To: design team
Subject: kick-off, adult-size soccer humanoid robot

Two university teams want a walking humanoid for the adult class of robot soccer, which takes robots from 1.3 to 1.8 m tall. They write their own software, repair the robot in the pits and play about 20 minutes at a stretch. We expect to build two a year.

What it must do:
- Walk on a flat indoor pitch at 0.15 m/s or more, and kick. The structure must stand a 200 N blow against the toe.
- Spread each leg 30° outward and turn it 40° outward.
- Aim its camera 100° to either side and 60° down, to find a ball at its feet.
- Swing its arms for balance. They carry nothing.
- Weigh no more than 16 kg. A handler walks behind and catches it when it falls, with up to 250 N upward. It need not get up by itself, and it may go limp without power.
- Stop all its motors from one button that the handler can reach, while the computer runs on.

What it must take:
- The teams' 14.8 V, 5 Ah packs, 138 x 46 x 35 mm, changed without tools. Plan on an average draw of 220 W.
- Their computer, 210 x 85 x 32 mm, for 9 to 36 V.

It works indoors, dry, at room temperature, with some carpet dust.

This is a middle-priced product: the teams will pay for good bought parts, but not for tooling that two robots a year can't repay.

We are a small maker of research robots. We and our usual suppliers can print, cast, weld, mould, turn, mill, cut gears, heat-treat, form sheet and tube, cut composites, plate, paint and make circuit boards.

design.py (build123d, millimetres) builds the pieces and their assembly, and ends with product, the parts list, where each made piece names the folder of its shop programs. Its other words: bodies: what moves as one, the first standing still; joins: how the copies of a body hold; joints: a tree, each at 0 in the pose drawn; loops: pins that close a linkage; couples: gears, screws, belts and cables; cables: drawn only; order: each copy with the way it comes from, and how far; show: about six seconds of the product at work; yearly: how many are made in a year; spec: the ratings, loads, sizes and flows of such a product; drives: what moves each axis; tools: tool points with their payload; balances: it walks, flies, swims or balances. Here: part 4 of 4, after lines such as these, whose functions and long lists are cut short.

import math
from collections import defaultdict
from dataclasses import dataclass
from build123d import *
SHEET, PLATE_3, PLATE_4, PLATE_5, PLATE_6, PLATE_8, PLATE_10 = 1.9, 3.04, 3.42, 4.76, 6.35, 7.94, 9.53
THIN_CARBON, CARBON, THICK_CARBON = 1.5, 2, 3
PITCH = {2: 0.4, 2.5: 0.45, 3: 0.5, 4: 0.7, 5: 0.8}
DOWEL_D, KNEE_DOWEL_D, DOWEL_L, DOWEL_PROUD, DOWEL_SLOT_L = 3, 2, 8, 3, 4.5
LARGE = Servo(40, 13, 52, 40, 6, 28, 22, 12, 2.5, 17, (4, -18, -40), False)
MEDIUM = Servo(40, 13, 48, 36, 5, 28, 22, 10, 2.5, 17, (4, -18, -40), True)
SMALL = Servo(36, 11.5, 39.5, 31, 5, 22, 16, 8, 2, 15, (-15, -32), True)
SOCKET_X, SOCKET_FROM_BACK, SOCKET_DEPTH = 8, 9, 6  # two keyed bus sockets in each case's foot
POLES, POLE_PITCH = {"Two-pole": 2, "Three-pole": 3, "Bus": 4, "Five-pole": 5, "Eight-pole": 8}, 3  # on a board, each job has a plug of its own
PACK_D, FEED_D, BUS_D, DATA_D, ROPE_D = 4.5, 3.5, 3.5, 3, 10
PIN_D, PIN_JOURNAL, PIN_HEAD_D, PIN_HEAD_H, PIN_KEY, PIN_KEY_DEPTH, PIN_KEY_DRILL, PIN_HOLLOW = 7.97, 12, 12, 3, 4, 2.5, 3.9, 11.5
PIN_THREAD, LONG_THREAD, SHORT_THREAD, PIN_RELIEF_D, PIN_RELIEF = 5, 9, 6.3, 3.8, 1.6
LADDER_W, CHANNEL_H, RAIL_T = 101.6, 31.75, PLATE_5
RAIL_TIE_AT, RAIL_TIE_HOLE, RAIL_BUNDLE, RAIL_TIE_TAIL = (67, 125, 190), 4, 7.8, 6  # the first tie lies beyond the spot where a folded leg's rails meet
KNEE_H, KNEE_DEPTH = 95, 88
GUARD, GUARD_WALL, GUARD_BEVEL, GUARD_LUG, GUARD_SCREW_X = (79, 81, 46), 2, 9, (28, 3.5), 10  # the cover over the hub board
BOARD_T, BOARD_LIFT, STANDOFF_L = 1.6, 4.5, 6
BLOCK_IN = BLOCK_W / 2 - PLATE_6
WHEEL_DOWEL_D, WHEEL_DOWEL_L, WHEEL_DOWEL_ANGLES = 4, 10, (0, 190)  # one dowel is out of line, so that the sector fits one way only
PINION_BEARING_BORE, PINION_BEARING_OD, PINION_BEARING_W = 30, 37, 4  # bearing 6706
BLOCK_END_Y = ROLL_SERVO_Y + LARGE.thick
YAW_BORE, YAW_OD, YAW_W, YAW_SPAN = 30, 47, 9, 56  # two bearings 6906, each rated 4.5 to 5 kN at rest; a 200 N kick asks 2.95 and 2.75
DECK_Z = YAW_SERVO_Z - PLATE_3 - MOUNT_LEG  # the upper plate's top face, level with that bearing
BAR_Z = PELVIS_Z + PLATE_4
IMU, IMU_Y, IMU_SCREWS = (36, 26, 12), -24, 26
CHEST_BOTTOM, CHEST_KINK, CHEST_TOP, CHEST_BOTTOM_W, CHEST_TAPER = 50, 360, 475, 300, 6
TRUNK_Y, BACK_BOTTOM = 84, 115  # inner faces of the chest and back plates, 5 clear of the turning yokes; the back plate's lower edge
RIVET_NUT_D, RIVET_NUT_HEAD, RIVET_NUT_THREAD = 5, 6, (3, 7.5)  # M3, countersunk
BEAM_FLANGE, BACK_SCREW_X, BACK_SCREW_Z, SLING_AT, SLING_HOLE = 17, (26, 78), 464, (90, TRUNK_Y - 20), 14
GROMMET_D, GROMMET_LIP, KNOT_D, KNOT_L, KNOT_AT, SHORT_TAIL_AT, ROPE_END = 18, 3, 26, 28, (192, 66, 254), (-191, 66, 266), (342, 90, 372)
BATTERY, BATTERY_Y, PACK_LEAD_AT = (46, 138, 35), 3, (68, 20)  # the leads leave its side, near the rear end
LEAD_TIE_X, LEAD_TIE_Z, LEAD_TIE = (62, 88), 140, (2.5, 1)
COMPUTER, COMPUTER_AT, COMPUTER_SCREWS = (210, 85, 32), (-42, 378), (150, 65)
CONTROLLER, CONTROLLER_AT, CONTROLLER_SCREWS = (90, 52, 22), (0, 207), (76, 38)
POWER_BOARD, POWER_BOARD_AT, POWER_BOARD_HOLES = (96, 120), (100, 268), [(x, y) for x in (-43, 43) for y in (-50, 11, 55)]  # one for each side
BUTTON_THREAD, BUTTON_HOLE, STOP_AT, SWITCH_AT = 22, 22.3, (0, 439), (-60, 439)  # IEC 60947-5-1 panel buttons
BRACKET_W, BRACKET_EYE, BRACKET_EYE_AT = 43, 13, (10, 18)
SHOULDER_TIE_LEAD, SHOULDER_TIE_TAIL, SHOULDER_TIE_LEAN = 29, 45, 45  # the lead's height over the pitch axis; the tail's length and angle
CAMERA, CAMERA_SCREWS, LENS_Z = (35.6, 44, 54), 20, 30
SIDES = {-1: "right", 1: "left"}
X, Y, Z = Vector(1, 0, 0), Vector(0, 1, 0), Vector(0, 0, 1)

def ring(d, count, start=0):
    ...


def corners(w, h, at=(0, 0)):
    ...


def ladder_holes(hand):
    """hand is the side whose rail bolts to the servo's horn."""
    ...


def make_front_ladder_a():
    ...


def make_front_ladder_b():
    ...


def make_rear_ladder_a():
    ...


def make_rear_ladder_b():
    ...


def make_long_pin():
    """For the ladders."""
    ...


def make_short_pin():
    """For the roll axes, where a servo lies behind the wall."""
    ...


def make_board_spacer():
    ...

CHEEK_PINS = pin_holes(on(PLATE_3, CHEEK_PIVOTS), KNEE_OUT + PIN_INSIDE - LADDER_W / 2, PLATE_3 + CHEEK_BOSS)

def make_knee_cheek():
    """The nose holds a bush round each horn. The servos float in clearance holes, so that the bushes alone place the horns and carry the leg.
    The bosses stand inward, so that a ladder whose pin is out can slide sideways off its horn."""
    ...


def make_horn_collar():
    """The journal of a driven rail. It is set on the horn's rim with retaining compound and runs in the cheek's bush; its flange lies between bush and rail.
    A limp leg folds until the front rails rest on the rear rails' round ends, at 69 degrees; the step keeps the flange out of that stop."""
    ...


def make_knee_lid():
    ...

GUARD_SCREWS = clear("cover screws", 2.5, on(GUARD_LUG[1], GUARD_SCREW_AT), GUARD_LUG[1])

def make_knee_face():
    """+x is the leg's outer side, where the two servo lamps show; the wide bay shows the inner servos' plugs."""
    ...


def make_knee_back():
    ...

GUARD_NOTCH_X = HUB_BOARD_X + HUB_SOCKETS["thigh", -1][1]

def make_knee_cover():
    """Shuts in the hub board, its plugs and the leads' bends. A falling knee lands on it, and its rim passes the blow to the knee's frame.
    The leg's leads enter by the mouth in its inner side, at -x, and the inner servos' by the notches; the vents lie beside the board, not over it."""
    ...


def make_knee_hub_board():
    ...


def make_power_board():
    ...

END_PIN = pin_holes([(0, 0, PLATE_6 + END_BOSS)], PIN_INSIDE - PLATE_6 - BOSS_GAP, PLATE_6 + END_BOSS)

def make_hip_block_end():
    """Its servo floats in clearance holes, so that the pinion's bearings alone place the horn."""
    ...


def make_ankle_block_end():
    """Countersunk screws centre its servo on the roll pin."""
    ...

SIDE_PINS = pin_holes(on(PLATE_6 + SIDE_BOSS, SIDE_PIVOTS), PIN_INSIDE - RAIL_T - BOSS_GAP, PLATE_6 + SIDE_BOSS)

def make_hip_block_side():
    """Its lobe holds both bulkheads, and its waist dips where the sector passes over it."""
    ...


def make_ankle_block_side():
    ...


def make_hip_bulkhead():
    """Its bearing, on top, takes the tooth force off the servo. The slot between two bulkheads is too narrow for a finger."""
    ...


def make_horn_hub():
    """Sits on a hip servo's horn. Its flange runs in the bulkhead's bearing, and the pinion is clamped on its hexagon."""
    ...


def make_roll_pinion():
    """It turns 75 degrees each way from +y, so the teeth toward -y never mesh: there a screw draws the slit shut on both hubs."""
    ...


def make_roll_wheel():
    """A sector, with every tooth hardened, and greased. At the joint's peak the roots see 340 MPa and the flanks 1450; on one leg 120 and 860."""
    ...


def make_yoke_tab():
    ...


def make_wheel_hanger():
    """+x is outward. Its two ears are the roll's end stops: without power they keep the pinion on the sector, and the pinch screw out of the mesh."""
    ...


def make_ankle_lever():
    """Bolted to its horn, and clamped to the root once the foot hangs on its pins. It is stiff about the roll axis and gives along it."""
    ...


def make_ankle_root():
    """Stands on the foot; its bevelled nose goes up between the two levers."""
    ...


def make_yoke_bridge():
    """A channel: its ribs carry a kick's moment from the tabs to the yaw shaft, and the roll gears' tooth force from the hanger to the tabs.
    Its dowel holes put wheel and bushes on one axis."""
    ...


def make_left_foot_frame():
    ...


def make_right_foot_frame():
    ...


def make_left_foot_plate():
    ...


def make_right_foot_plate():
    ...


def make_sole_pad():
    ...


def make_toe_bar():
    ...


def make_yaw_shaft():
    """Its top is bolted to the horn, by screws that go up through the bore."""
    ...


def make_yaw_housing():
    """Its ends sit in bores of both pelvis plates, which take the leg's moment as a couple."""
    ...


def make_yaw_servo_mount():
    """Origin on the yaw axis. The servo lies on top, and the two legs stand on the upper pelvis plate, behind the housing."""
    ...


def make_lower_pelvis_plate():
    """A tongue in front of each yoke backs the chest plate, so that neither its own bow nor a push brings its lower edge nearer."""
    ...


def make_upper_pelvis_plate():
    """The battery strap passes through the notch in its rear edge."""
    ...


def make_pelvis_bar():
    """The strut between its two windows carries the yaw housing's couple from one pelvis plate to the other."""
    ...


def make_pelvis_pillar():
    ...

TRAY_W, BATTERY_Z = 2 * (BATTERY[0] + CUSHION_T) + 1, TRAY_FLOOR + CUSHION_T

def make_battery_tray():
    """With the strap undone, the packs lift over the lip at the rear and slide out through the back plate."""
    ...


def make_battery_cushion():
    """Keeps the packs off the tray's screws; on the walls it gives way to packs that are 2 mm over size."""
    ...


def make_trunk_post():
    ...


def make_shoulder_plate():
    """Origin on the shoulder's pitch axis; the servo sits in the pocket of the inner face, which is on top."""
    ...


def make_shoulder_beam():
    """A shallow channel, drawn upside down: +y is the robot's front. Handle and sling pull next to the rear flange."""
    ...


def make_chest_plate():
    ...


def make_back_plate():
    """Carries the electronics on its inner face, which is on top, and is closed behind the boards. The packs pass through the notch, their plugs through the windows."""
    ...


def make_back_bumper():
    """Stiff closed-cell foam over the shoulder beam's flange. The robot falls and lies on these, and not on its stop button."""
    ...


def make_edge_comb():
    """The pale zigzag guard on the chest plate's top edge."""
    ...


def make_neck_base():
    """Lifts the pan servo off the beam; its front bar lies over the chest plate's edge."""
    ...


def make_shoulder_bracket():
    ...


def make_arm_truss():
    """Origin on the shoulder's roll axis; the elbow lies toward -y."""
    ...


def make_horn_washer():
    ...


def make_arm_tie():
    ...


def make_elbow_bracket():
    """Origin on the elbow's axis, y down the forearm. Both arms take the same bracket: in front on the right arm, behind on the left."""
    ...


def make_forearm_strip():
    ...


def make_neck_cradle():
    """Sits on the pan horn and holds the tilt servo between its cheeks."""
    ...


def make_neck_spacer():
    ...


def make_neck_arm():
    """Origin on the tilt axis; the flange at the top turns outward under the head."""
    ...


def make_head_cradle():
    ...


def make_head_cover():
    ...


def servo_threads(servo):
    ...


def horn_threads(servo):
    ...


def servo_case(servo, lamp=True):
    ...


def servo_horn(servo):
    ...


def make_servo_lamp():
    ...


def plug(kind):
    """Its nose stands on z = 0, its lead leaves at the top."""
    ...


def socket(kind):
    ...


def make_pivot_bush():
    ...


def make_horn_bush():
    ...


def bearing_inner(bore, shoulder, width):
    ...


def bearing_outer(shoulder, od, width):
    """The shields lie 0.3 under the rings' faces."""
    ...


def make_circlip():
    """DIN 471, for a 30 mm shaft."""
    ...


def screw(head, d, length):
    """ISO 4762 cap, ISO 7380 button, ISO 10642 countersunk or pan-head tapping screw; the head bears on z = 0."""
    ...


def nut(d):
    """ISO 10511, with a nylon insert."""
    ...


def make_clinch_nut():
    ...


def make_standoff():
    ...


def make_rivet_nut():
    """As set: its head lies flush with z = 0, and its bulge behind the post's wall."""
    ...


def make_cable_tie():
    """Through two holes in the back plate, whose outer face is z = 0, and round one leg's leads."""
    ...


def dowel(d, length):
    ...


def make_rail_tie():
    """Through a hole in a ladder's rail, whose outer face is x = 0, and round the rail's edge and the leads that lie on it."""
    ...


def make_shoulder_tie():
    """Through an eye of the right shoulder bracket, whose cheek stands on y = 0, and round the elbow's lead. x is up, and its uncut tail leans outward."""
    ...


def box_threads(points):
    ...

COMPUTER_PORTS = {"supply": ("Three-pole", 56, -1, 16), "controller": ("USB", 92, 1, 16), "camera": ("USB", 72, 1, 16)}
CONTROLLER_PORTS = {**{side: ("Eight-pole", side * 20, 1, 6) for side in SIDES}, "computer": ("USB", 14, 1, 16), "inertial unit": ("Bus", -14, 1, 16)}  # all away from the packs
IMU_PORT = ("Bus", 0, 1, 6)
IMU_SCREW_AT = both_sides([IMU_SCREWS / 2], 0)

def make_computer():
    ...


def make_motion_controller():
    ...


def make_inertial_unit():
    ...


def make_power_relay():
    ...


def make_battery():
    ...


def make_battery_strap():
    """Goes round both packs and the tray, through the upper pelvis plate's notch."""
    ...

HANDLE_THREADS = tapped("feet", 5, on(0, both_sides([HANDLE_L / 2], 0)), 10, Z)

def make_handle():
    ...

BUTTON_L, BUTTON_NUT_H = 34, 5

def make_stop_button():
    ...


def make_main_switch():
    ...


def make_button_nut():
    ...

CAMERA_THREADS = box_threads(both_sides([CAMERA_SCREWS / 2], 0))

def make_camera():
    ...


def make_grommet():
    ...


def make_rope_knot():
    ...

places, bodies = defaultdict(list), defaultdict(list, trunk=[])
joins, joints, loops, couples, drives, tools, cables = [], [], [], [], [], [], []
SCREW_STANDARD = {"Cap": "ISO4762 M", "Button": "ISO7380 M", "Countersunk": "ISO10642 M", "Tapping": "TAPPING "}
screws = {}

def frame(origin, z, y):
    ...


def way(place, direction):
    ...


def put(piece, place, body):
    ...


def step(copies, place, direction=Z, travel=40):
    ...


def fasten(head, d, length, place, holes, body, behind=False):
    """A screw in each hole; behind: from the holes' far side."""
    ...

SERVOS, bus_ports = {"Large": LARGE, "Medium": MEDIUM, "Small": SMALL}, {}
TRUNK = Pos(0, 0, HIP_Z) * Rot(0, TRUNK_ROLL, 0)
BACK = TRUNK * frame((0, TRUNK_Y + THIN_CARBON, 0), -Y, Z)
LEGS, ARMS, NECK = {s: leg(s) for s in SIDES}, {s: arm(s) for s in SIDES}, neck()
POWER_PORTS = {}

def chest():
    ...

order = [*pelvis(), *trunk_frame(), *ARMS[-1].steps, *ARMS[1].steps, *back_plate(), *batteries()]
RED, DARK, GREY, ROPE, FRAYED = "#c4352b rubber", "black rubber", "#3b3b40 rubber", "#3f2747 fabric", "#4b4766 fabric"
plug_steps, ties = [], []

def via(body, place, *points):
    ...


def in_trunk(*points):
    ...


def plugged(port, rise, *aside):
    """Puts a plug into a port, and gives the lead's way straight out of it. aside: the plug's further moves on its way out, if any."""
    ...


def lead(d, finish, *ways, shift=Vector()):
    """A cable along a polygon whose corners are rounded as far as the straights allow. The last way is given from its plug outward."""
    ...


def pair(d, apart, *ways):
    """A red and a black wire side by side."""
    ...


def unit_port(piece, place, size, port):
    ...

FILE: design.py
def leg_harness(s):
    side, frames, servos, hub = SIDES[s], LEGS[s].frames, LEGS[s].servos, LEGS[s].ports
    board = POWER_PORTS[s]

    def knee(*points):
        return via(f"{side} knee", frames["knee"], *[(s * x, y, z) for x, y, z in points])

    def trunk(*points):
        return in_trunk(*[(s * x, y, z) for x, y, z in points])

    def yoke(*points):
        return via(f"{side} yoke", TRUNK, *[(s * x, y, z) for x, y, z in points])

    def tied(x, y, d):
        """Down in front of the board, then along the back plate and through its cable tie."""
        return trunk((x, y, 228), *[(x, TRUNK_Y - d / 2, LEAD_TIE_Z + dz) for dz in (36, 5, -8, -44)])

    def along_rail(level, y, lift=0):
        """Through the ties on the inner rail, from the far end toward the knee."""
        x = -s * level * (LADDER_W / 2 + RAIL_BUNDLE / 2 + lift)
        return via(f"{side} {'thigh' if level > 0 else 'shank'}", frames[level], *[(x, y, z) for z in (RAIL_TIE_AT[-1] + 30, RAIL_TIE_AT[-1] + 3, RAIL_TIE_AT[0] - 10, RAIL_TIE_AT[0] - 33)])

    def inner_port(servo):
        """The socket that lies nearer the robot's middle."""
        return min(bus_ports[servo[0]], key=lambda port: s * port[1].position.X)

    def through_mouth(y, z):
        """Into the knee's cover from its inner side, behind the rear rails' swing."""
        return knee((-66, y, z), (-GUARD[0] / 2, y, z))

    # Feed and data: down the back, in a loop between the thighs, along the thigh's rail and round to the hub
    pair(FEED_D, s * X - Z, plugged(board["leg"], 22), tied(72, 31, FEED_D),
         trunk((12, 74, 56), (12, 58, -130)), yoke((13, 4, -130), (15, 2, -48), (27, -40, -48)), along_rail(1, 0.5),
         knee((-68, 16, -12)), through_mouth(87.6, 0), plugged(hub["feed"], 11))
    lead(DATA_D, DARK, plugged(board["leg data"], 38), tied(66, 26, DATA_D),
         trunk((6, 72, 52), (5, 52, -122)), yoke((6, 10, -122), (8, 8, -54), (27, -35, -54)), along_rail(1, 4),
         knee((-72, 16, 2)), through_mouth(81.6, 3), plugged(hub["data"], 16))

    # Yaw and hip roll servos, each on its own lead from the power board; the roll servos' leads sag behind the yoke
    lead(BUS_D, DARK, plugged(board["yaw"], 20), trunk((86, 44, 226), (84, 69, 198)), plugged(inner_port(servos["yaw"]), 13, 26 * Z))
    for end, name, x, sag, rise in ((1, "rear hip", 79, 22, 26), (-1, "front hip", 84, 27, 31)):
        block = via(f"{side} hip block", frames["hip"], (-s * 54, end * 45, 26), (-s * 68, end * 18 + 24, -14))
        lead(BUS_D, RED if end < 0 else DARK, plugged(board[name], rise), tied(x, 64 - rise, BUS_D), trunk((sag, 78, 52), (sag - 2, 72, -14)),
             block[::-1], plugged(inner_port(servos["hip"][end]), 12, -s * 60 * X))

    # Knee servos: the outer ones through the back window, the inner ones out of the front bay, over the lids and through the cover's notches
    for level, row in ((1, "thigh"), (-1, "shank")):
        near_middle = [min(bus_ports[servos[level, front][0]], key=lambda port: level * port[1].position.Z) for front in (1, -1)]
        lead(BUS_D, RED, plugged(near_middle[0], 8, *[way(frames["knee"], move) for move in (s * 9 * X, 50 * Y)]), knee((18, 56, level * 13), (18, 79.6, level * 13)), plugged(hub[row, -s], 14))
        lead(BUS_D, RED, plugged(near_middle[1], 11), knee((-25, -38, level * 30), *[(GUARD_NOTCH_X, y, level * 50) for y in (-28, 48, 77.6)]), plugged(hub[row, s], 12))

    # Ankle servos: down the shank's rail, past the ankle's pivot in a loop, into the block under the rails' tips, and up between side and servo.
    # So they never lie between front and rear ladder, which close like scissors.
    for end in SIDES:
        far = max(bus_ports[servos["ankle"][end][0]], key=lambda port: s * port[1].position.X)
        channel, row = (LARGE.width / 2 + BLOCK_IN) / 2, BLOCK_END_Y - SOCKET_FROM_BACK
        block = via(f"{side} ankle block", frames["ankle"], *[(s * x, y, z) for x, y, z in (
            (84 + 2 * end, -32, -36), (84 + 2 * end, end * 22, -2), (channel, end * 22, -2), (channel, end * 24, -24), (channel, end * row, -44), (channel, end * row, -67))])
        lead(BUS_D, DARK, plugged(hub["ankle", end * s], 13.5 - 2.5 * end), through_mouth(79.1 - 2.5 * end, -3.5)[::-1], knee((-70, 20, -6 + 4 * end)), along_rail(-1, 2, 2 * end)[::-1], block,
             plugged(far, 11, 20 * Z, -(end * 45 + 10) * Y, s * 90 * X))
    for level in (1, -1):
        hand, body = s * level, f"{side} {'thigh' if level > 0 else 'shank'}"
        ties.extend((put("Rail tie", frames[level] * frame(point, -hand * Z, Y), body), frames["ladder", level]) for point in ladder_holes(hand)["ties"].points)


def arm_harness(s):
    side, frames, servos = SIDES[s], ARMS[s].frames, ARMS[s].servos
    pitch = max(bus_ports[servos["pitch"][0]], key=lambda port: port[1].position.Y)
    low, high = sorted(bus_ports[servos["roll"][0]], key=lambda port: port[1].position.Z)
    inner = min(bus_ports[servos["elbow"][0]], key=lambda port: s * port[1].position.X)

    def on_link(link, key, *points):
        return via(f"{side} {link}", frames[key], *[(s * x, y, z) for x, y, z in points])

    lead(BUS_D, DARK, plugged(POWER_PORTS[s]["shoulder"], 46), plugged(pitch, 46))
    lead(BUS_D, DARK, plugged(POWER_PORTS[s]["arm"], 66), in_trunk((s * 150, -8, 348), (s * 194, -8, 351)), on_link("shoulder", "shoulder", (-38, 4, -56), (-63, 9, -32)), plugged(low, 11, -30 * Z))
    rise, over = 11, [(-63, 12, 52)]
    if s < 0:
        copy, bracket = frames["bracket"]
        ties.append((put("Shoulder tie", bracket * Pos(BRACKET_EYE_AT[0], MEDIUM.thick / 2, 2 * SHEET + BRACKET_EYE_AT[1]), f"{side} shoulder"), copy))
        rise, over = 22, [(x, (MEDIUM.thick - BUS_D) / 2, SHOULDER_TIE_LEAD) for x in (-74, -48)]
    lead(BUS_D, DARK, plugged(high, rise, 30 * Z), on_link("shoulder", "shoulder", *over, (-24, 34, 48)),
         on_link("upper arm", "upper", (14, 34, -8), (23, 14, -36), (0, 0, -66), (0, 0, -116), (20, 8, -138), (19, 33, -162)),
         on_link("forearm", "fore", (6, 40, -14), (-8, 33, -63)), plugged(inner, 11))


def head_harness():
    right, left = sorted(bus_ports[NECK.servos["pan"][0]], key=lambda port: port[1].position.X)
    tilt = max(bus_ports[NECK.servos["tilt"][0]], key=lambda port: port[1].position.Z)
    lead(BUS_D, DARK, plugged(POWER_PORTS[1]["neck"], 44), in_trunk((-20, 14, 420), (-20, 20, 458), (-8, 54, 458)), plugged(right, 10.5))
    lead(BUS_D, DARK, plugged(left, 10.5), in_trunk((10, 54, 520)), via("neck", TRUNK, (40, 56, 536), (36, 62, 580), (0, 54, 580)), plugged(tilt, 10.5))
    lead(DATA_D, DARK, via("head", NECK.frames["head"], (0, CAMERA[1] / 2, 18), (0, 46, 18), (52, 36, 10)), in_trunk((92, 20, 580), (122, 20, 510), (122, 24, 452), (30, 28, 458)),
         plugged(unit_port("Computer", BACK * Pos(*COMPUTER_AT, THIN_CARBON), COMPUTER, COMPUTER_PORTS["camera"]), 14, 30 * -Y))


def trunk_harness():
    computer = {name: unit_port("Computer", BACK * Pos(*COMPUTER_AT, THIN_CARBON), COMPUTER, port) for name, port in COMPUTER_PORTS.items()}
    controller = {name: unit_port("Motion controller", BACK * Pos(*CONTROLLER_AT, THIN_CARBON), CONTROLLER, port) for name, port in CONTROLLER_PORTS.items()}
    pack_y, pack_z = PACK_LEAD_AT[0], DECK_Z + BATTERY_Z + PACK_LEAD_AT[1]
    for s, board in POWER_PORTS.items():
        # Each pack's leads stay inside the back plate: from its side, behind the yaw servo, and up into the plug, which a hand reaches through the window
        plug_way = plugged(board["pack"], 16)
        for k, finish in ((1, RED), (-1, DARK)):
            lead(PACK_D, finish, in_trunk((s * BATTERY[0], pack_y, pack_z - 3 * k), (s * (POWER_BOARD_AT[0] + 3 * k), pack_y + 4, pack_z - 3 * k)),
                 [(body, point + way(TRUNK, X) * s * 3 * k) for body, point in plug_way])
        plug_way = plugged(board["buttons"], 28)
        for k, (x, z) in ((1, STOP_AT), (-1, SWITCH_AT)):
            lead(DATA_D, DARK, in_trunk((x, TRUNK_Y + THIN_CARBON - BUTTON_L, z), (x, 36, z)), plug_way, shift=way(TRUNK, X) * 2 * (s + 2 * k))
        lead(DATA_D, GREY, plugged(board["controller"], 16), in_trunk((s * 20, 48, 296), (s * 20, 78, 272)), plugged(controller[s], 12))
    lead(BUS_D, RED, plugged(POWER_PORTS[-1]["computer"], 90), in_trunk((-86, -62, 168), (-52, -76, 118), (0, -76, 108), (80, -76, 112), (114, -56, 168), (112, -50, 250), (14, 20, 310)),
         plugged(computer["supply"], 20))
    lead(DATA_D, DARK, plugged(computer["controller"], 10, 30 * -Y), in_trunk((50, 34, 452), (138, 20, 340), (200, 40, 304), (244, 40, 262), (242, 40, 204), (200, 40, 164), (120, 14, 182),
                                                                           (40, 14, 236), (14, 36, 274)), plugged(controller["computer"], 16))
    lead(DATA_D, DARK, plugged(unit_port("Inertial unit", TRUNK * Pos(0, IMU_Y, BAR_Z), IMU, IMU_PORT), 85), in_trunk((-57, 78, 96), (-57, 78, 176), (-50, 50, 216), (-14, 44, 256)),
         plugged(controller["inertial unit"], 19))


def lead_ties():
    """All are drawn tight once the leads lie. Those on the back plate take each leg's pull off the plugs on its power board."""
    ties.extend((put("Cable tie", BACK * Pos(side * sum(LEAD_TIE_X) / 2, LEAD_TIE_Z), "trunk"), "Back plate-1") for side in SIDES)
    joins.extend([tie, host, "tie"] for tie, host in ties)
    return [{"put": [tie], "in_place": "threaded"} for tie, _ in ties]


def knee_covers():
    """They go on over the plugged leads."""
    steps = []
    for s, side in SIDES.items():
        cover = LEGS[s].frames["knee"] * frame((0, KNEE_DEPTH / 2 + SHEET, 0), Y, -s * Z)
        steps += [step(put("Knee cover", cover, f"{side} knee"), cover), fasten("Button", 2.5, 10, cover, GUARD_SCREWS, f"{side} knee")]
    return steps


def sling():
    """The rope by which a handler catches the robot, with a stopper knot under each grommet."""
    (x, y), under = SLING_AT, CHEST_TOP - SHEET - GROMMET_LIP - KNOT_L
    knots = [TRUNK * place for place in (Pos(-x, y, under), Pos(x, y, under), Pos(*KNOT_AT), Pos(*KNOT_AT) * Pos(0, 0, KNOT_L + 1), Pos(*SHORT_TAIL_AT))]
    middles = [via("trunk", knot, (0, 0, KNOT_L / 2)) for knot in knots]
    lead(ROPE_D, ROPE, middles[0], in_trunk((-x, y, 482), (-x, y, 525), (-60, 66, 610), (-4, 100, 690), (52, 66, 610), (x, y, 525), (x, y, 482)), middles[1])
    lead(ROPE_D, ROPE, middles[1], in_trunk((x, y, 412), (128, 36, 352), (152, 12, 272)), middles[2])
    lead(ROPE_D, ROPE, middles[0], in_trunk((-112, 16, 416), (-132, 8, 296), (-172, 30, 280)), middles[4])
    lead(ROPE_D, ROPE, middles[3], in_trunk((204, 72, 329), (269, 85, 360), (318, 90, 379)), in_trunk(ROPE_END))
    for dx, dy in [*ring(30, 7), (0, 0)]:
        lead(0.8 * ROPE_D, FRAYED, in_trunk(ROPE_END), in_trunk((362 + 1.5 * dx, 90 + dy, 352 + 0.6 * dx)), in_trunk((352 + 0.5 * dx, 90 + 0.4 * dy, 311 + 0.4 * dx)))
    return [{"put": [put("Rope knot", knot, "trunk")], "in_place": "tied"} for knot in knots]


for s in SIDES:
    leg_harness(s)
    arm_harness(s)
head_harness()
trunk_harness()
order += [*plug_steps, *knee_covers(), *lead_ties(), *sling(), *chest()]


def threads(*sets, male=False):
    return [{"male": male, "d": h.d, "pitch": PITCH[h.d], "from": list(point), "to": list(Vector(point) + h.way * h.depth)} for h in sets for point in h.points]


def thread(male, d, pitch, z0, z1):
    return [{"male": male, "d": d, "pitch": pitch, "from": [0, 0, z0], "to": [0, 0, z1]}]


def made(names, material, finish, **more):
    return {name: {"folder": name.lower().replace(" ", "_"), "material": material, "finish": finish, **more} for name in names.split(", ")}


def bought(name, finish, grams, **more):
    return {"bought": name, "finish": finish, "grams": grams, **more}


def servo_pieces(size, name, grams, horn_grams):
    servo, parts = SERVOS[size], {"case": {}, "horn": {}}
    parts["case"] = bought(name, "#26272b plastic", grams - horn_grams, threads=threads(*servo_threads(servo)))
    parts["horn"] = bought(name, "aluminium", horn_grams, threads=threads(*horn_threads(servo)))
    if size != "Medium":
        parts["lamp"] = bought(name, "#45b4e6 plastic", 0.1)
    return {f"{size} servo {part}": entry for part, entry in parts.items()}


def pin_thread(length):
    return thread(True, PIN_THREAD, PITCH[PIN_THREAD], -PIN_JOURNAL - PIN_RELIEF, -PIN_JOURNAL - length)


ALLOY, HARD_ALLOY, BENT = "aluminium 6061-T6", "aluminium 7075-T6", "aluminium 5052-H32"
STEEL, GEAR_STEEL, ACETAL, LAMINATE = "alloy steel 42CrMo4", "case-hardening steel 16MnCr5", "acetal (POM)", "phenolic laminate"
STAINLESS = "stainless steel 303"
BRIGHT, BLACK = "aluminium", "#2b2b2f anodised aluminium"


def pose(**moves):
    return {name.replace("_", " "): value for name, value in moves.items()}


def copies(piece, shape):
    return [place * shape for place in places[piece]]


if __name__ == "__main__":
    assembly = Compound(children=[
        *copies("Knee cheek", make_knee_cheek()),  # Knee cheek
        *copies("Large servo case", servo_case(LARGE)),  # Large servo case
        *copies("Large servo horn", servo_horn(LARGE)),  # Large servo horn
        *copies("Large servo lamp", make_servo_lamp()),  # Large servo lamp
        *copies("Front ladder B", make_front_ladder_b()),  # Front ladder B
        *copies("Pivot bush", make_pivot_bush()),  # Pivot bush
        *copies("Horn bush", make_horn_bush()),  # Horn bush
        *copies("Horn collar", make_horn_collar()),  # Horn collar
        *copies("Short pin", make_short_pin()),  # Short pin
        *copies("Rail tie", make_rail_tie()),  # Rail tie
        *copies("Shoulder tie", make_shoulder_tie()),  # Shoulder tie
        *copies("Front ladder A", make_front_ladder_a()),  # Front ladder A
        *copies("Rear ladder B", make_rear_ladder_b()),  # Rear ladder B
        *copies("Rear ladder A", make_rear_ladder_a()),  # Rear ladder A
        *copies("Knee lid", make_knee_lid()),  # Knee lid
        *copies("Knee back", make_knee_back()),  # Knee back
        *copies("Knee cover", make_knee_cover()),  # Knee cover
        *copies("Standoff", make_standoff()),  # Standoff
        *copies("Knee hub board", make_knee_hub_board()),  # Knee hub board
        *copies("Power socket", socket("Power")),  # Power socket
        *copies("Two-pole socket", socket("Two-pole")),  # Two-pole socket
        *copies("Bus socket", socket("Bus")),  # Bus socket
        *copies("Knee face", make_knee_face()),  # Knee face
        *copies("Roll pinion", make_roll_pinion()),  # Roll pinion
        *copies("Horn hub", make_horn_hub()),  # Horn hub
        *copies("Hip block end", make_hip_block_end()),  # Hip block end
        *copies("Ankle block end", make_ankle_block_end()),  # Ankle block end
        *copies("Hip block side", make_hip_block_side()),  # Hip block side
        *copies("Ankle block side", make_ankle_block_side()),  # Ankle block side
        *copies("Hip bulkhead", make_hip_bulkhead()),  # Hip bulkhead
        *copies("Pinion bearing inner ring", bearing_inner(PINION_BEARING_BORE, 32.2, PINION_BEARING_W)),  # Pinion bearing inner ring
        *copies("Pinion bearing outer ring", bearing_outer(32.2, PINION_BEARING_OD, PINION_BEARING_W)),  # Pinion bearing outer ring
        *copies("Clinch nut M3", make_clinch_nut()),  # Clinch nut M3
        *copies("Ankle lever", make_ankle_lever()),  # Ankle lever
        *copies("Ankle root", make_ankle_root()),  # Ankle root
        *copies("Long pin", make_long_pin()),  # Long pin
        *copies("Right foot plate", make_right_foot_plate()),  # Right foot plate
        *copies("Yoke tab", make_yoke_tab()),  # Yoke tab
        *copies("Sole pad", make_sole_pad()),  # Sole pad
        *copies("Toe bar", make_toe_bar()),  # Toe bar
        *copies("Right foot frame", make_right_foot_frame()),  # Right foot frame
        *copies("Wheel hanger", make_wheel_hanger()),  # Wheel hanger
        *copies("Roll wheel", make_roll_wheel()),  # Roll wheel
        *copies("Dowel 2x8", dowel(KNEE_DOWEL_D, DOWEL_L)),  # Dowel 2x8
        *copies("Dowel 3x8", dowel(DOWEL_D, DOWEL_L)),  # Dowel 3x8
        *copies("Dowel 4x10", dowel(WHEEL_DOWEL_D, WHEEL_DOWEL_L)),  # Dowel 4x10
        *copies("Yoke bridge", make_yoke_bridge()),  # Yoke bridge
        *copies("Yaw shaft", make_yaw_shaft()),  # Yaw shaft
        *copies("Left foot plate", make_left_foot_plate()),  # Left foot plate
        *copies("Left foot frame", make_left_foot_frame()),  # Left foot frame
        *copies("Medium servo case", servo_case(MEDIUM, lamp=False)),  # Medium servo case
        *copies("Medium servo horn", servo_horn(MEDIUM)),  # Medium servo horn
        *copies("Shoulder plate", make_shoulder_plate()),  # Shoulder plate
        *copies("Forearm strip", make_forearm_strip()),  # Forearm strip
        *copies("Elbow bracket", make_elbow_bracket()),  # Elbow bracket
        *copies("Arm truss", make_arm_truss()),  # Arm truss
        *copies("Arm tie", make_arm_tie()),  # Arm tie
        *copies("Horn washer", make_horn_washer()),  # Horn washer
        *copies("Shoulder bracket", make_shoulder_bracket()),  # Shoulder bracket
        *copies("Small servo case", servo_case(SMALL)),  # Small servo case
        *copies("Small servo horn", servo_horn(SMALL)),  # Small servo horn
        *copies("Small servo lamp", make_servo_lamp()),  # Small servo lamp
        *copies("Neck spacer", make_neck_spacer()),  # Neck spacer
        *copies("Neck arm", make_neck_arm()),  # Neck arm
        *copies("Head cradle", make_head_cradle()),  # Head cradle
        *copies("Camera", make_camera()),  # Camera
        *copies("Head cover", make_head_cover()),  # Head cover
        *copies("Shoulder beam", make_shoulder_beam()),  # Shoulder beam
        *copies("Grommet", make_grommet()),  # Grommet
        *copies("Neck base", make_neck_base()),  # Neck base
        *copies("Nut M3", nut(3)),  # Nut M3
        *copies("Handle", make_handle()),  # Handle
        *copies("Neck cradle", make_neck_cradle()),  # Neck cradle
        *copies("Power board", make_power_board()),  # Power board
        *copies("Power relay", make_power_relay()),  # Power relay
        *copies("Pack socket", socket("Pack")),  # Pack socket
        *copies("Three-pole socket", socket("Three-pole")),  # Three-pole socket
        *copies("Five-pole socket", socket("Five-pole")),  # Five-pole socket
        *copies("Eight-pole socket", socket("Eight-pole")),  # Eight-pole socket
        *copies("Lower pelvis plate", make_lower_pelvis_plate()),  # Lower pelvis plate
        *copies("Upper pelvis plate", make_upper_pelvis_plate()),  # Upper pelvis plate
        *copies("Yaw housing", make_yaw_housing()),  # Yaw housing
        *copies("Yaw bearing inner ring", bearing_inner(YAW_BORE, 35.5, YAW_W)),  # Yaw bearing inner ring
        *copies("Yaw bearing outer ring", bearing_outer(35.5, YAW_OD, YAW_W)),  # Yaw bearing outer ring
        *copies("Yaw servo mount", make_yaw_servo_mount()),  # Yaw servo mount
        *copies("Pelvis bar", make_pelvis_bar()),  # Pelvis bar
        *copies("Circlip", make_circlip()),  # Circlip
        *copies("Battery tray", make_battery_tray()),  # Battery tray
        *copies("Battery cushion", make_battery_cushion()),  # Battery cushion
        *copies("Pelvis pillar", make_pelvis_pillar()),  # Pelvis pillar
        *copies("Inertial unit", make_inertial_unit()),  # Inertial unit
        *copies("Trunk post", make_trunk_post()),  # Trunk post
        *copies("Rivet nut", make_rivet_nut()),  # Rivet nut
        *copies("Board spacer", make_board_spacer()),  # Board spacer
        *copies("Nut M2.5", nut(2.5)),  # Nut M2.5
        *copies("Back plate", make_back_plate()),  # Back plate
        *copies("Back bumper", make_back_bumper()),  # Back bumper
        *copies("Computer", make_computer()),  # Computer
        *copies("Motion controller", make_motion_controller()),  # Motion controller
        *copies("Stop button", make_stop_button()),  # Stop button
        *copies("Button nut", make_button_nut()),  # Button nut
        *copies("Main switch", make_main_switch()),  # Main switch
        *copies("Battery", make_battery()),  # Battery
        *copies("Battery strap", make_battery_strap()),  # Battery strap
        *copies("Power plug", plug("Power")),  # Power plug
        *copies("Two-pole plug", plug("Two-pole")),  # Two-pole plug
        *copies("Bus plug", plug("Bus")),  # Bus plug
        *copies("USB plug", plug("USB")),  # USB plug
        *copies("Pack plug", plug("Pack")),  # Pack plug
        *copies("Three-pole plug", plug("Three-pole")),  # Three-pole plug
        *copies("Five-pole plug", plug("Five-pole")),  # Five-pole plug
        *copies("Eight-pole plug", plug("Eight-pole")),  # Eight-pole plug
        *copies("Cable tie", make_cable_tie()),  # Cable tie
        *copies("Rope knot", make_rope_knot()),  # Rope knot
        *copies("Chest plate", make_chest_plate()),  # Chest plate
        *copies("Edge comb", make_edge_comb()),  # Edge comb
        *copies("Button screw M2.5x10", screw("Button", 2.5, 10)),  # Button screw M2.5x10
        *copies("Button screw M2.5x12", screw("Button", 2.5, 12)),  # Button screw M2.5x12
        *copies("Button screw M2.5x6", screw("Button", 2.5, 6)),  # Button screw M2.5x6
        *copies("Button screw M2.5x8", screw("Button", 2.5, 8)),  # Button screw M2.5x8
        *copies("Button screw M3x10", screw("Button", 3, 10)),  # Button screw M3x10
        *copies("Button screw M3x12", screw("Button", 3, 12)),  # Button screw M3x12
        *copies("Button screw M3x16", screw("Button", 3, 16)),  # Button screw M3x16
        *copies("Button screw M3x6", screw("Button", 3, 6)),  # Button screw M3x6
        *copies("Button screw M3x8", screw("Button", 3, 8)),  # Button screw M3x8
        *copies("Button screw M4x12", screw("Button", 4, 12)),  # Button screw M4x12
        *copies("Button screw M4x8", screw("Button", 4, 8)),  # Button screw M4x8
        *copies("Button screw M5x10", screw("Button", 5, 10)),  # Button screw M5x10
        *copies("Cap screw M2.5x10", screw("Cap", 2.5, 10)),  # Cap screw M2.5x10
        *copies("Cap screw M2.5x8", screw("Cap", 2.5, 8)),  # Cap screw M2.5x8
        *copies("Cap screw M2x14", screw("Cap", 2, 14)),  # Cap screw M2x14
        *copies("Cap screw M2x16", screw("Cap", 2, 16)),  # Cap screw M2x16
        *copies("Cap screw M2x6", screw("Cap", 2, 6)),  # Cap screw M2x6
        *copies("Cap screw M3x10", screw("Cap", 3, 10)),  # Cap screw M3x10
        *copies("Cap screw M4x12", screw("Cap", 4, 12)),  # Cap screw M4x12
        *copies("Cap screw M4x16", screw("Cap", 4, 16)),  # Cap screw M4x16
        *copies("Countersunk screw M2.5x10", screw("Countersunk", 2.5, 10)),  # Countersunk screw M2.5x10
        *copies("Countersunk screw M2.5x6", screw("Countersunk", 2.5, 6)),  # Countersunk screw M2.5x6
        *copies("Countersunk screw M2.5x8", screw("Countersunk", 2.5, 8)),  # Countersunk screw M2.5x8
        *copies("Countersunk screw M3x8", screw("Countersunk", 3, 8)),  # Countersunk screw M3x8
        *copies("Countersunk screw M3x6", screw("Countersunk", 3, 6)),  # Countersunk screw M3x6
        *copies("Countersunk screw M4x12", screw("Countersunk", 4, 12)),  # Countersunk screw M4x12
        *copies("Countersunk screw M4x16", screw("Countersunk", 4, 16)),  # Countersunk screw M4x16
        *copies("Tapping screw 2.9x13", screw("Tapping", 2.9, 13)),  # Tapping screw 2.9x13
    ])

product = {
    "name": "Adult-size soccer humanoid",
    "yearly": 2,
    "pieces": {
        **made("Front ladder A, Front ladder B, Rear ladder A, Rear ladder B, Knee lid, Yoke tab, Yoke bridge, Wheel hanger, Hip bulkhead, Ankle root", ALLOY, BRIGHT),
        **made("Board spacer, Neck spacer, Yaw housing, Yaw servo mount, Lower pelvis plate, Pelvis bar, Pelvis pillar", ALLOY, BRIGHT),
        **made("Knee cheek", ALLOY, BRIGHT, threads=threads(CHEEK_PINS[1])),
        **made("Hip block end, Ankle block end", ALLOY, BRIGHT, threads=threads(END_PIN[1])),
        **made("Hip block side, Ankle block side", ALLOY, BRIGHT, threads=threads(SIDE_PINS[1])),
        **made("Upper pelvis plate, Trunk post, Shoulder plate, Arm tie", ALLOY, BLACK),
        **made("Horn hub, Yaw shaft", HARD_ALLOY, BRIGHT),
        **made("Knee face, Knee back, Ankle lever, Left foot frame, Right foot frame, Horn washer, Neck arm", BENT, BRIGHT),
        **made("Shoulder beam, Shoulder bracket, Arm truss, Elbow bracket, Neck cradle, Head cradle", BENT, BLACK),
        **made("Long pin", STEEL, "zinc steel", threads=pin_thread(LONG_THREAD)),
        **made("Short pin", STEEL, "zinc steel", threads=pin_thread(SHORT_THREAD)),
        **made("Horn collar", STAINLESS, "stainless steel"),
        **made("Roll wheel", STEEL, "blackened steel"),
        **made("Roll pinion", GEAR_STEEL, "steel"),
        **made("Chest plate, Back plate", LAMINATE, "#444448 plastic"),

        **made("Left foot plate, Right foot plate", LAMINATE, "#4a413d plastic"),
        **made("Forearm strip", LAMINATE, "#63625e plastic"),
        **made("Toe bar, Neck base", ACETAL, "black plastic"),
        **made("Edge comb", ACETAL, "white plastic"),
        **made("Sole pad", "rubber", "#a79c62 rubber"),
        **made("Battery tray, Knee cover", "PETG", "black plastic"),
        **made("Battery cushion, Back bumper", "foam", "black foam"),
        **made("Head cover", "PETG", "#d4d7db paint"),
        **made("Power board, Knee hub board", "FR4", "black"),
        **servo_pieces("Large", "bus servo 40 x 65 x 46, 14.8 V 6.3 A at stall, 10 Nm, 50 rpm, 225:1, RS-485", 155, 10),
        **servo_pieces("Medium", "bus servo 40 x 61 x 41 with idler, 14.8 V 4 A at stall, 6 Nm, 60 rpm, 200:1, RS-485", 125, 14),
        **servo_pieces("Small", "bus servo 36 x 51 x 36 with idler, 14.8 V 3.5 A at stall, 2.5 Nm, 120 rpm, 190:1, RS-485", 70, 9),
        "Pivot bush": bought("flanged bush 8x10x5.5, steel-backed, PTFE-lined", "steel", 1.8),
        "Horn bush": bought("flanged polymer bush 30x32x4, self-lubricating", "#3b3b40 plastic", 1, material="PA6-GF30"),
        "Pinion bearing inner ring": bought("ball bearing 6706ZZ 30x37x4", "steel", 3.2),
        "Pinion bearing outer ring": bought("ball bearing 6706ZZ 30x37x4", "steel", 4.8),
        "Yaw bearing inner ring": bought("ball bearing 6906ZZ 30x47x9", "steel", 18),
        "Yaw bearing outer ring": bought("ball bearing 6906ZZ 30x47x9", "steel", 30),
        "Circlip": bought("circlip DIN 471 30x1.5", "blackened steel", 3.3, material="spring steel", flexible=True),
        "Clinch nut M3": {"bought": "CLINCH M3"},
        **{f"Nut M{d}": {"bought": f"ISO10511 M{d}"} for d in (2.5, 3)},
        "Standoff": {"bought": f"STANDOFF M2.5x{STANDOFF_L}"},
        "Rivet nut": bought("blind rivet nut M3, small countersunk head", "aluminium", 0.3, material="aluminium", set=True, threads=thread(False, 3, PITCH[3], *RIVET_NUT_THREAD)),
        "Cable tie": bought("cable tie 2.5 x 100", "black plastic", 0.3, material="PA6", flexible=True),
        "Shoulder tie": bought("cable tie 2.5 x 100", "black plastic", 0.3, material="PA6", flexible=True),
        "Rail tie": bought("cable tie 2.5 x 100", "white plastic", 0.2, material="PA6", flexible=True),
        **{f"Dowel {d}x{length}": {"bought": f"ISO2338 {d}x{length}"} for d, length in ((KNEE_DOWEL_D, DOWEL_L), (DOWEL_D, DOWEL_L), (WHEEL_DOWEL_D, WHEEL_DOWEL_L))},
        **{piece: {"bought": f"{SCREW_STANDARD[head]}{d}x{length}", "finish": "stainless steel"} for piece, (head, d, length) in screws.items()},
        "Battery": bought("lithium-polymer pack 4S 14.8 V 5 Ah 25C with protection and thermistor", "#1d1d22 plastic", 490),
        "Battery strap": bought("hook-and-loop strap 20 mm", "black fabric", 8, material="fabric"),
        "Computer": bought("fanless computer with wide input, 9 to 36 V, 15 W", "#a9adb2 paint", 560, threads=threads(box_threads(corners(*COMPUTER_SCREWS)))),
        "Motion controller": bought("motion controller with six RS-485 ports and two stop inputs, USB 5 V 1 W", "white plastic", 85, threads=threads(box_threads(corners(*CONTROLLER_SCREWS)))),
        "Inertial unit": bought("six-axis inertial unit 5 V", "black plastic", 18, threads=threads(box_threads(IMU_SCREW_AT))),
        "Camera": bought("USB camera with wide-angle lens 5 V 1 W", "#23262e plastic", 65, threads=threads(CAMERA_THREADS)),
        "Handle": bought("raked tube handle 20 mm, 132 mm centres, M5", "black paint", 62, material="aluminium", threads=threads(HANDLE_THREADS)),
        "Stop button": bought("latching emergency stop button 22 mm, two normally closed contacts, 24 V 3 A", "red plastic", 32, threads=thread(True, BUTTON_THREAD, 1, 0, 14)),
        "Main switch": bought("latching push switch 22 mm, two poles, 24 V 5 A", "black plastic", 22, threads=thread(True, BUTTON_THREAD, 1, 0, 14)),
        "Button nut": bought("panel nut M22x1", "black plastic", 2, threads=thread(False, BUTTON_THREAD, 1, 0, BUTTON_NUT_H)),
        **{f"{kind} plug": bought(f"keyed crimp plug, {poles} poles, 3 mm pitch, 8.5 A", "white plastic" if poles < 5 else "black plastic", poles / 4) for kind, poles in POLES.items()},
        **{f"{kind} socket": bought(f"keyed board socket, {poles} poles, 3 mm pitch, 8.5 A", "black plastic", poles / 4) for kind, poles in POLES.items()},
        "Pack plug": bought("XT90 plug, 90 A", "#d9b21f plastic", 8),
        "Pack socket": bought("XT90 right-angle board socket, 90 A", "#d9b21f plastic", 8),
        "Power plug": bought("XT60 plug, 60 A", "#d9b21f plastic", 3.5),
        "Power socket": bought("XT60 board socket, 60 A", "#d9b21f plastic", 3.5),
        "Power relay": bought("board relay 28 x 28 x 25, 70 A, coil for 12 to 17 V", "black plastic", 30),
        "USB plug": bought("USB type A plug, moulded on its lead", "black plastic", 5),
        "Grommet": bought("grommet, 10 mm bore, for a 14 mm hole in 2 mm sheet", "black rubber", 0.8, material="rubber"),
        "Rope knot": bought("knot in the 10 mm braided sling", ROPE, 8, material="fabric"),
    },
    "bodies": dict(bodies),
    "joins": joins,
    "joints": joints,
    "loops": loops,
    "couples": couples,
    "drives": drives,
    "tools": tools,
    # Each range is the joint's own. The controller keeps leg from leg and forearm from trunk, which meet sooner when one joint moves alone.
    "balances": True,
    # Rails, at 14.8 V and with every servo stalled. Each side has its own 4S pack (125 A), 6 mm2 leads, XT90 plug and power board; the packs never meet.
    #   VBAT, 76 A: from the plug to the three fuses beside it. Pulling the plug, from behind, isolates the pack.
    #   VKNEE, 38 A: through fuse F1 (40 A) and relay K1 (70 A), then a 4 mm2 pair with XT60 plugs to the knee hub.
    #   VSERVO, 38 A on the left and 31 A on the right: through fuse F2 (40 A) and relay K2 (70 A).
    #   VLOGIC, 2 A: through fuse F3 (5 A) and one pole of the main switch. It feeds both coils, and on the right the computer, which takes 9 to 36 V.
    #   5 V, 0.5 A a port: the computer's USB, for the camera and the motion controller, which passes it on to the inertial unit.
    # Motors. Each of the 26 servos holds its own driver and magnetic encoder. Supply and RS-485 come on four-core bus leads (8.5 A), each behind its own 8 A fuse.
    #   Four knee and two ankle servos (6.3 A each): a lead each from the knee hub, on VKNEE; a data pair joins the hub to the power board.
    #   Hip yaw and both hip roll servos (6.3 A each), and shoulder pitch (4 A): a lead each from the power board, on VSERVO.
    #   Shoulder roll and elbow (4 A each): one lead, chained. Neck pan and tilt (3.5 A each): likewise, from the left board.
    #   Each board's buses reach the motion controller by an eight-core lead.
    # Sensors. Camera: USB lead to the computer. Inertial unit: four-core lead to the motion controller. Controller: USB lead to the computer.
    # Stop button: a contact for each board, between VLOGIC and the coils; it drops all servos and leaves the computer on. The controller senses
    #   both contacts and turns every servo's torque off too, so a stuck relay doesn't defeat the stop. There are no brakes and no fans.
    "cables": cables,
    "order": order,
    "show": [
        {"move": pose(neck_pan=55, neck_tilt=20), "seconds": 0.6},
        {"move": pose(neck_pan=-20, neck_tilt=55, left_thigh=34, left_shank=-22, left_hip_yaw=-14, left_hip_roll=6, left_ankle_roll=-6,
                      right_shoulder_pitch=35, left_shoulder_pitch=-10, right_shoulder_roll=12, left_shoulder_roll=12), "seconds": 0.9},
        {"move": pose(left_thigh=0, left_shank=0, left_hip_yaw=0, left_hip_roll=0, left_ankle_roll=0, right_shoulder_pitch=0, left_shoulder_pitch=0), "seconds": 0.7},
        {"move": pose(right_thigh=4, right_shank=-50, right_hip_roll=10, right_ankle_roll=-10, right_hip_yaw=-12, right_shoulder_pitch=30, left_shoulder_pitch=-8,
                      right_shoulder_roll=35, left_shoulder_roll=35, right_elbow=25, left_elbow=35), "seconds": 0.9},
        {"move": pose(right_thigh=50, right_shank=24, right_hip_yaw=0, right_shoulder_pitch=-40, left_shoulder_pitch=55, neck_tilt=25), "seconds": 0.5},
        {"move": pose(right_thigh=28, right_shank=-24, right_hip_roll=4, right_ankle_roll=-4, neck_pan=0, neck_tilt=0), "seconds": 0.6},
        {"move": pose(right_thigh=0, right_shank=0, right_hip_roll=0, right_ankle_roll=0, right_shoulder_pitch=110, left_shoulder_pitch=110,
                      right_elbow=60, left_elbow=70, neck_tilt=-15), "seconds": 0.9},
        {"move": pose(right_shoulder_pitch=0, left_shoulder_pitch=0, right_shoulder_roll=0, left_shoulder_roll=0, right_elbow=0, left_elbow=0, neck_tilt=0), "seconds": 0.9},
    ],
    "spec": {"grams": 12000, "size": [None, None, 1420], "volts": 14.8, "watts": 220, "run_hours": 0.33,
             "loads": [{"on": "Handle-1", "newtons": 250, "way": [0, 0, 1]}, {"on": "Toe bar-1", "newtons": 200, "way": [0, 1, 0]}]},  # caught in a fall; a kick
}
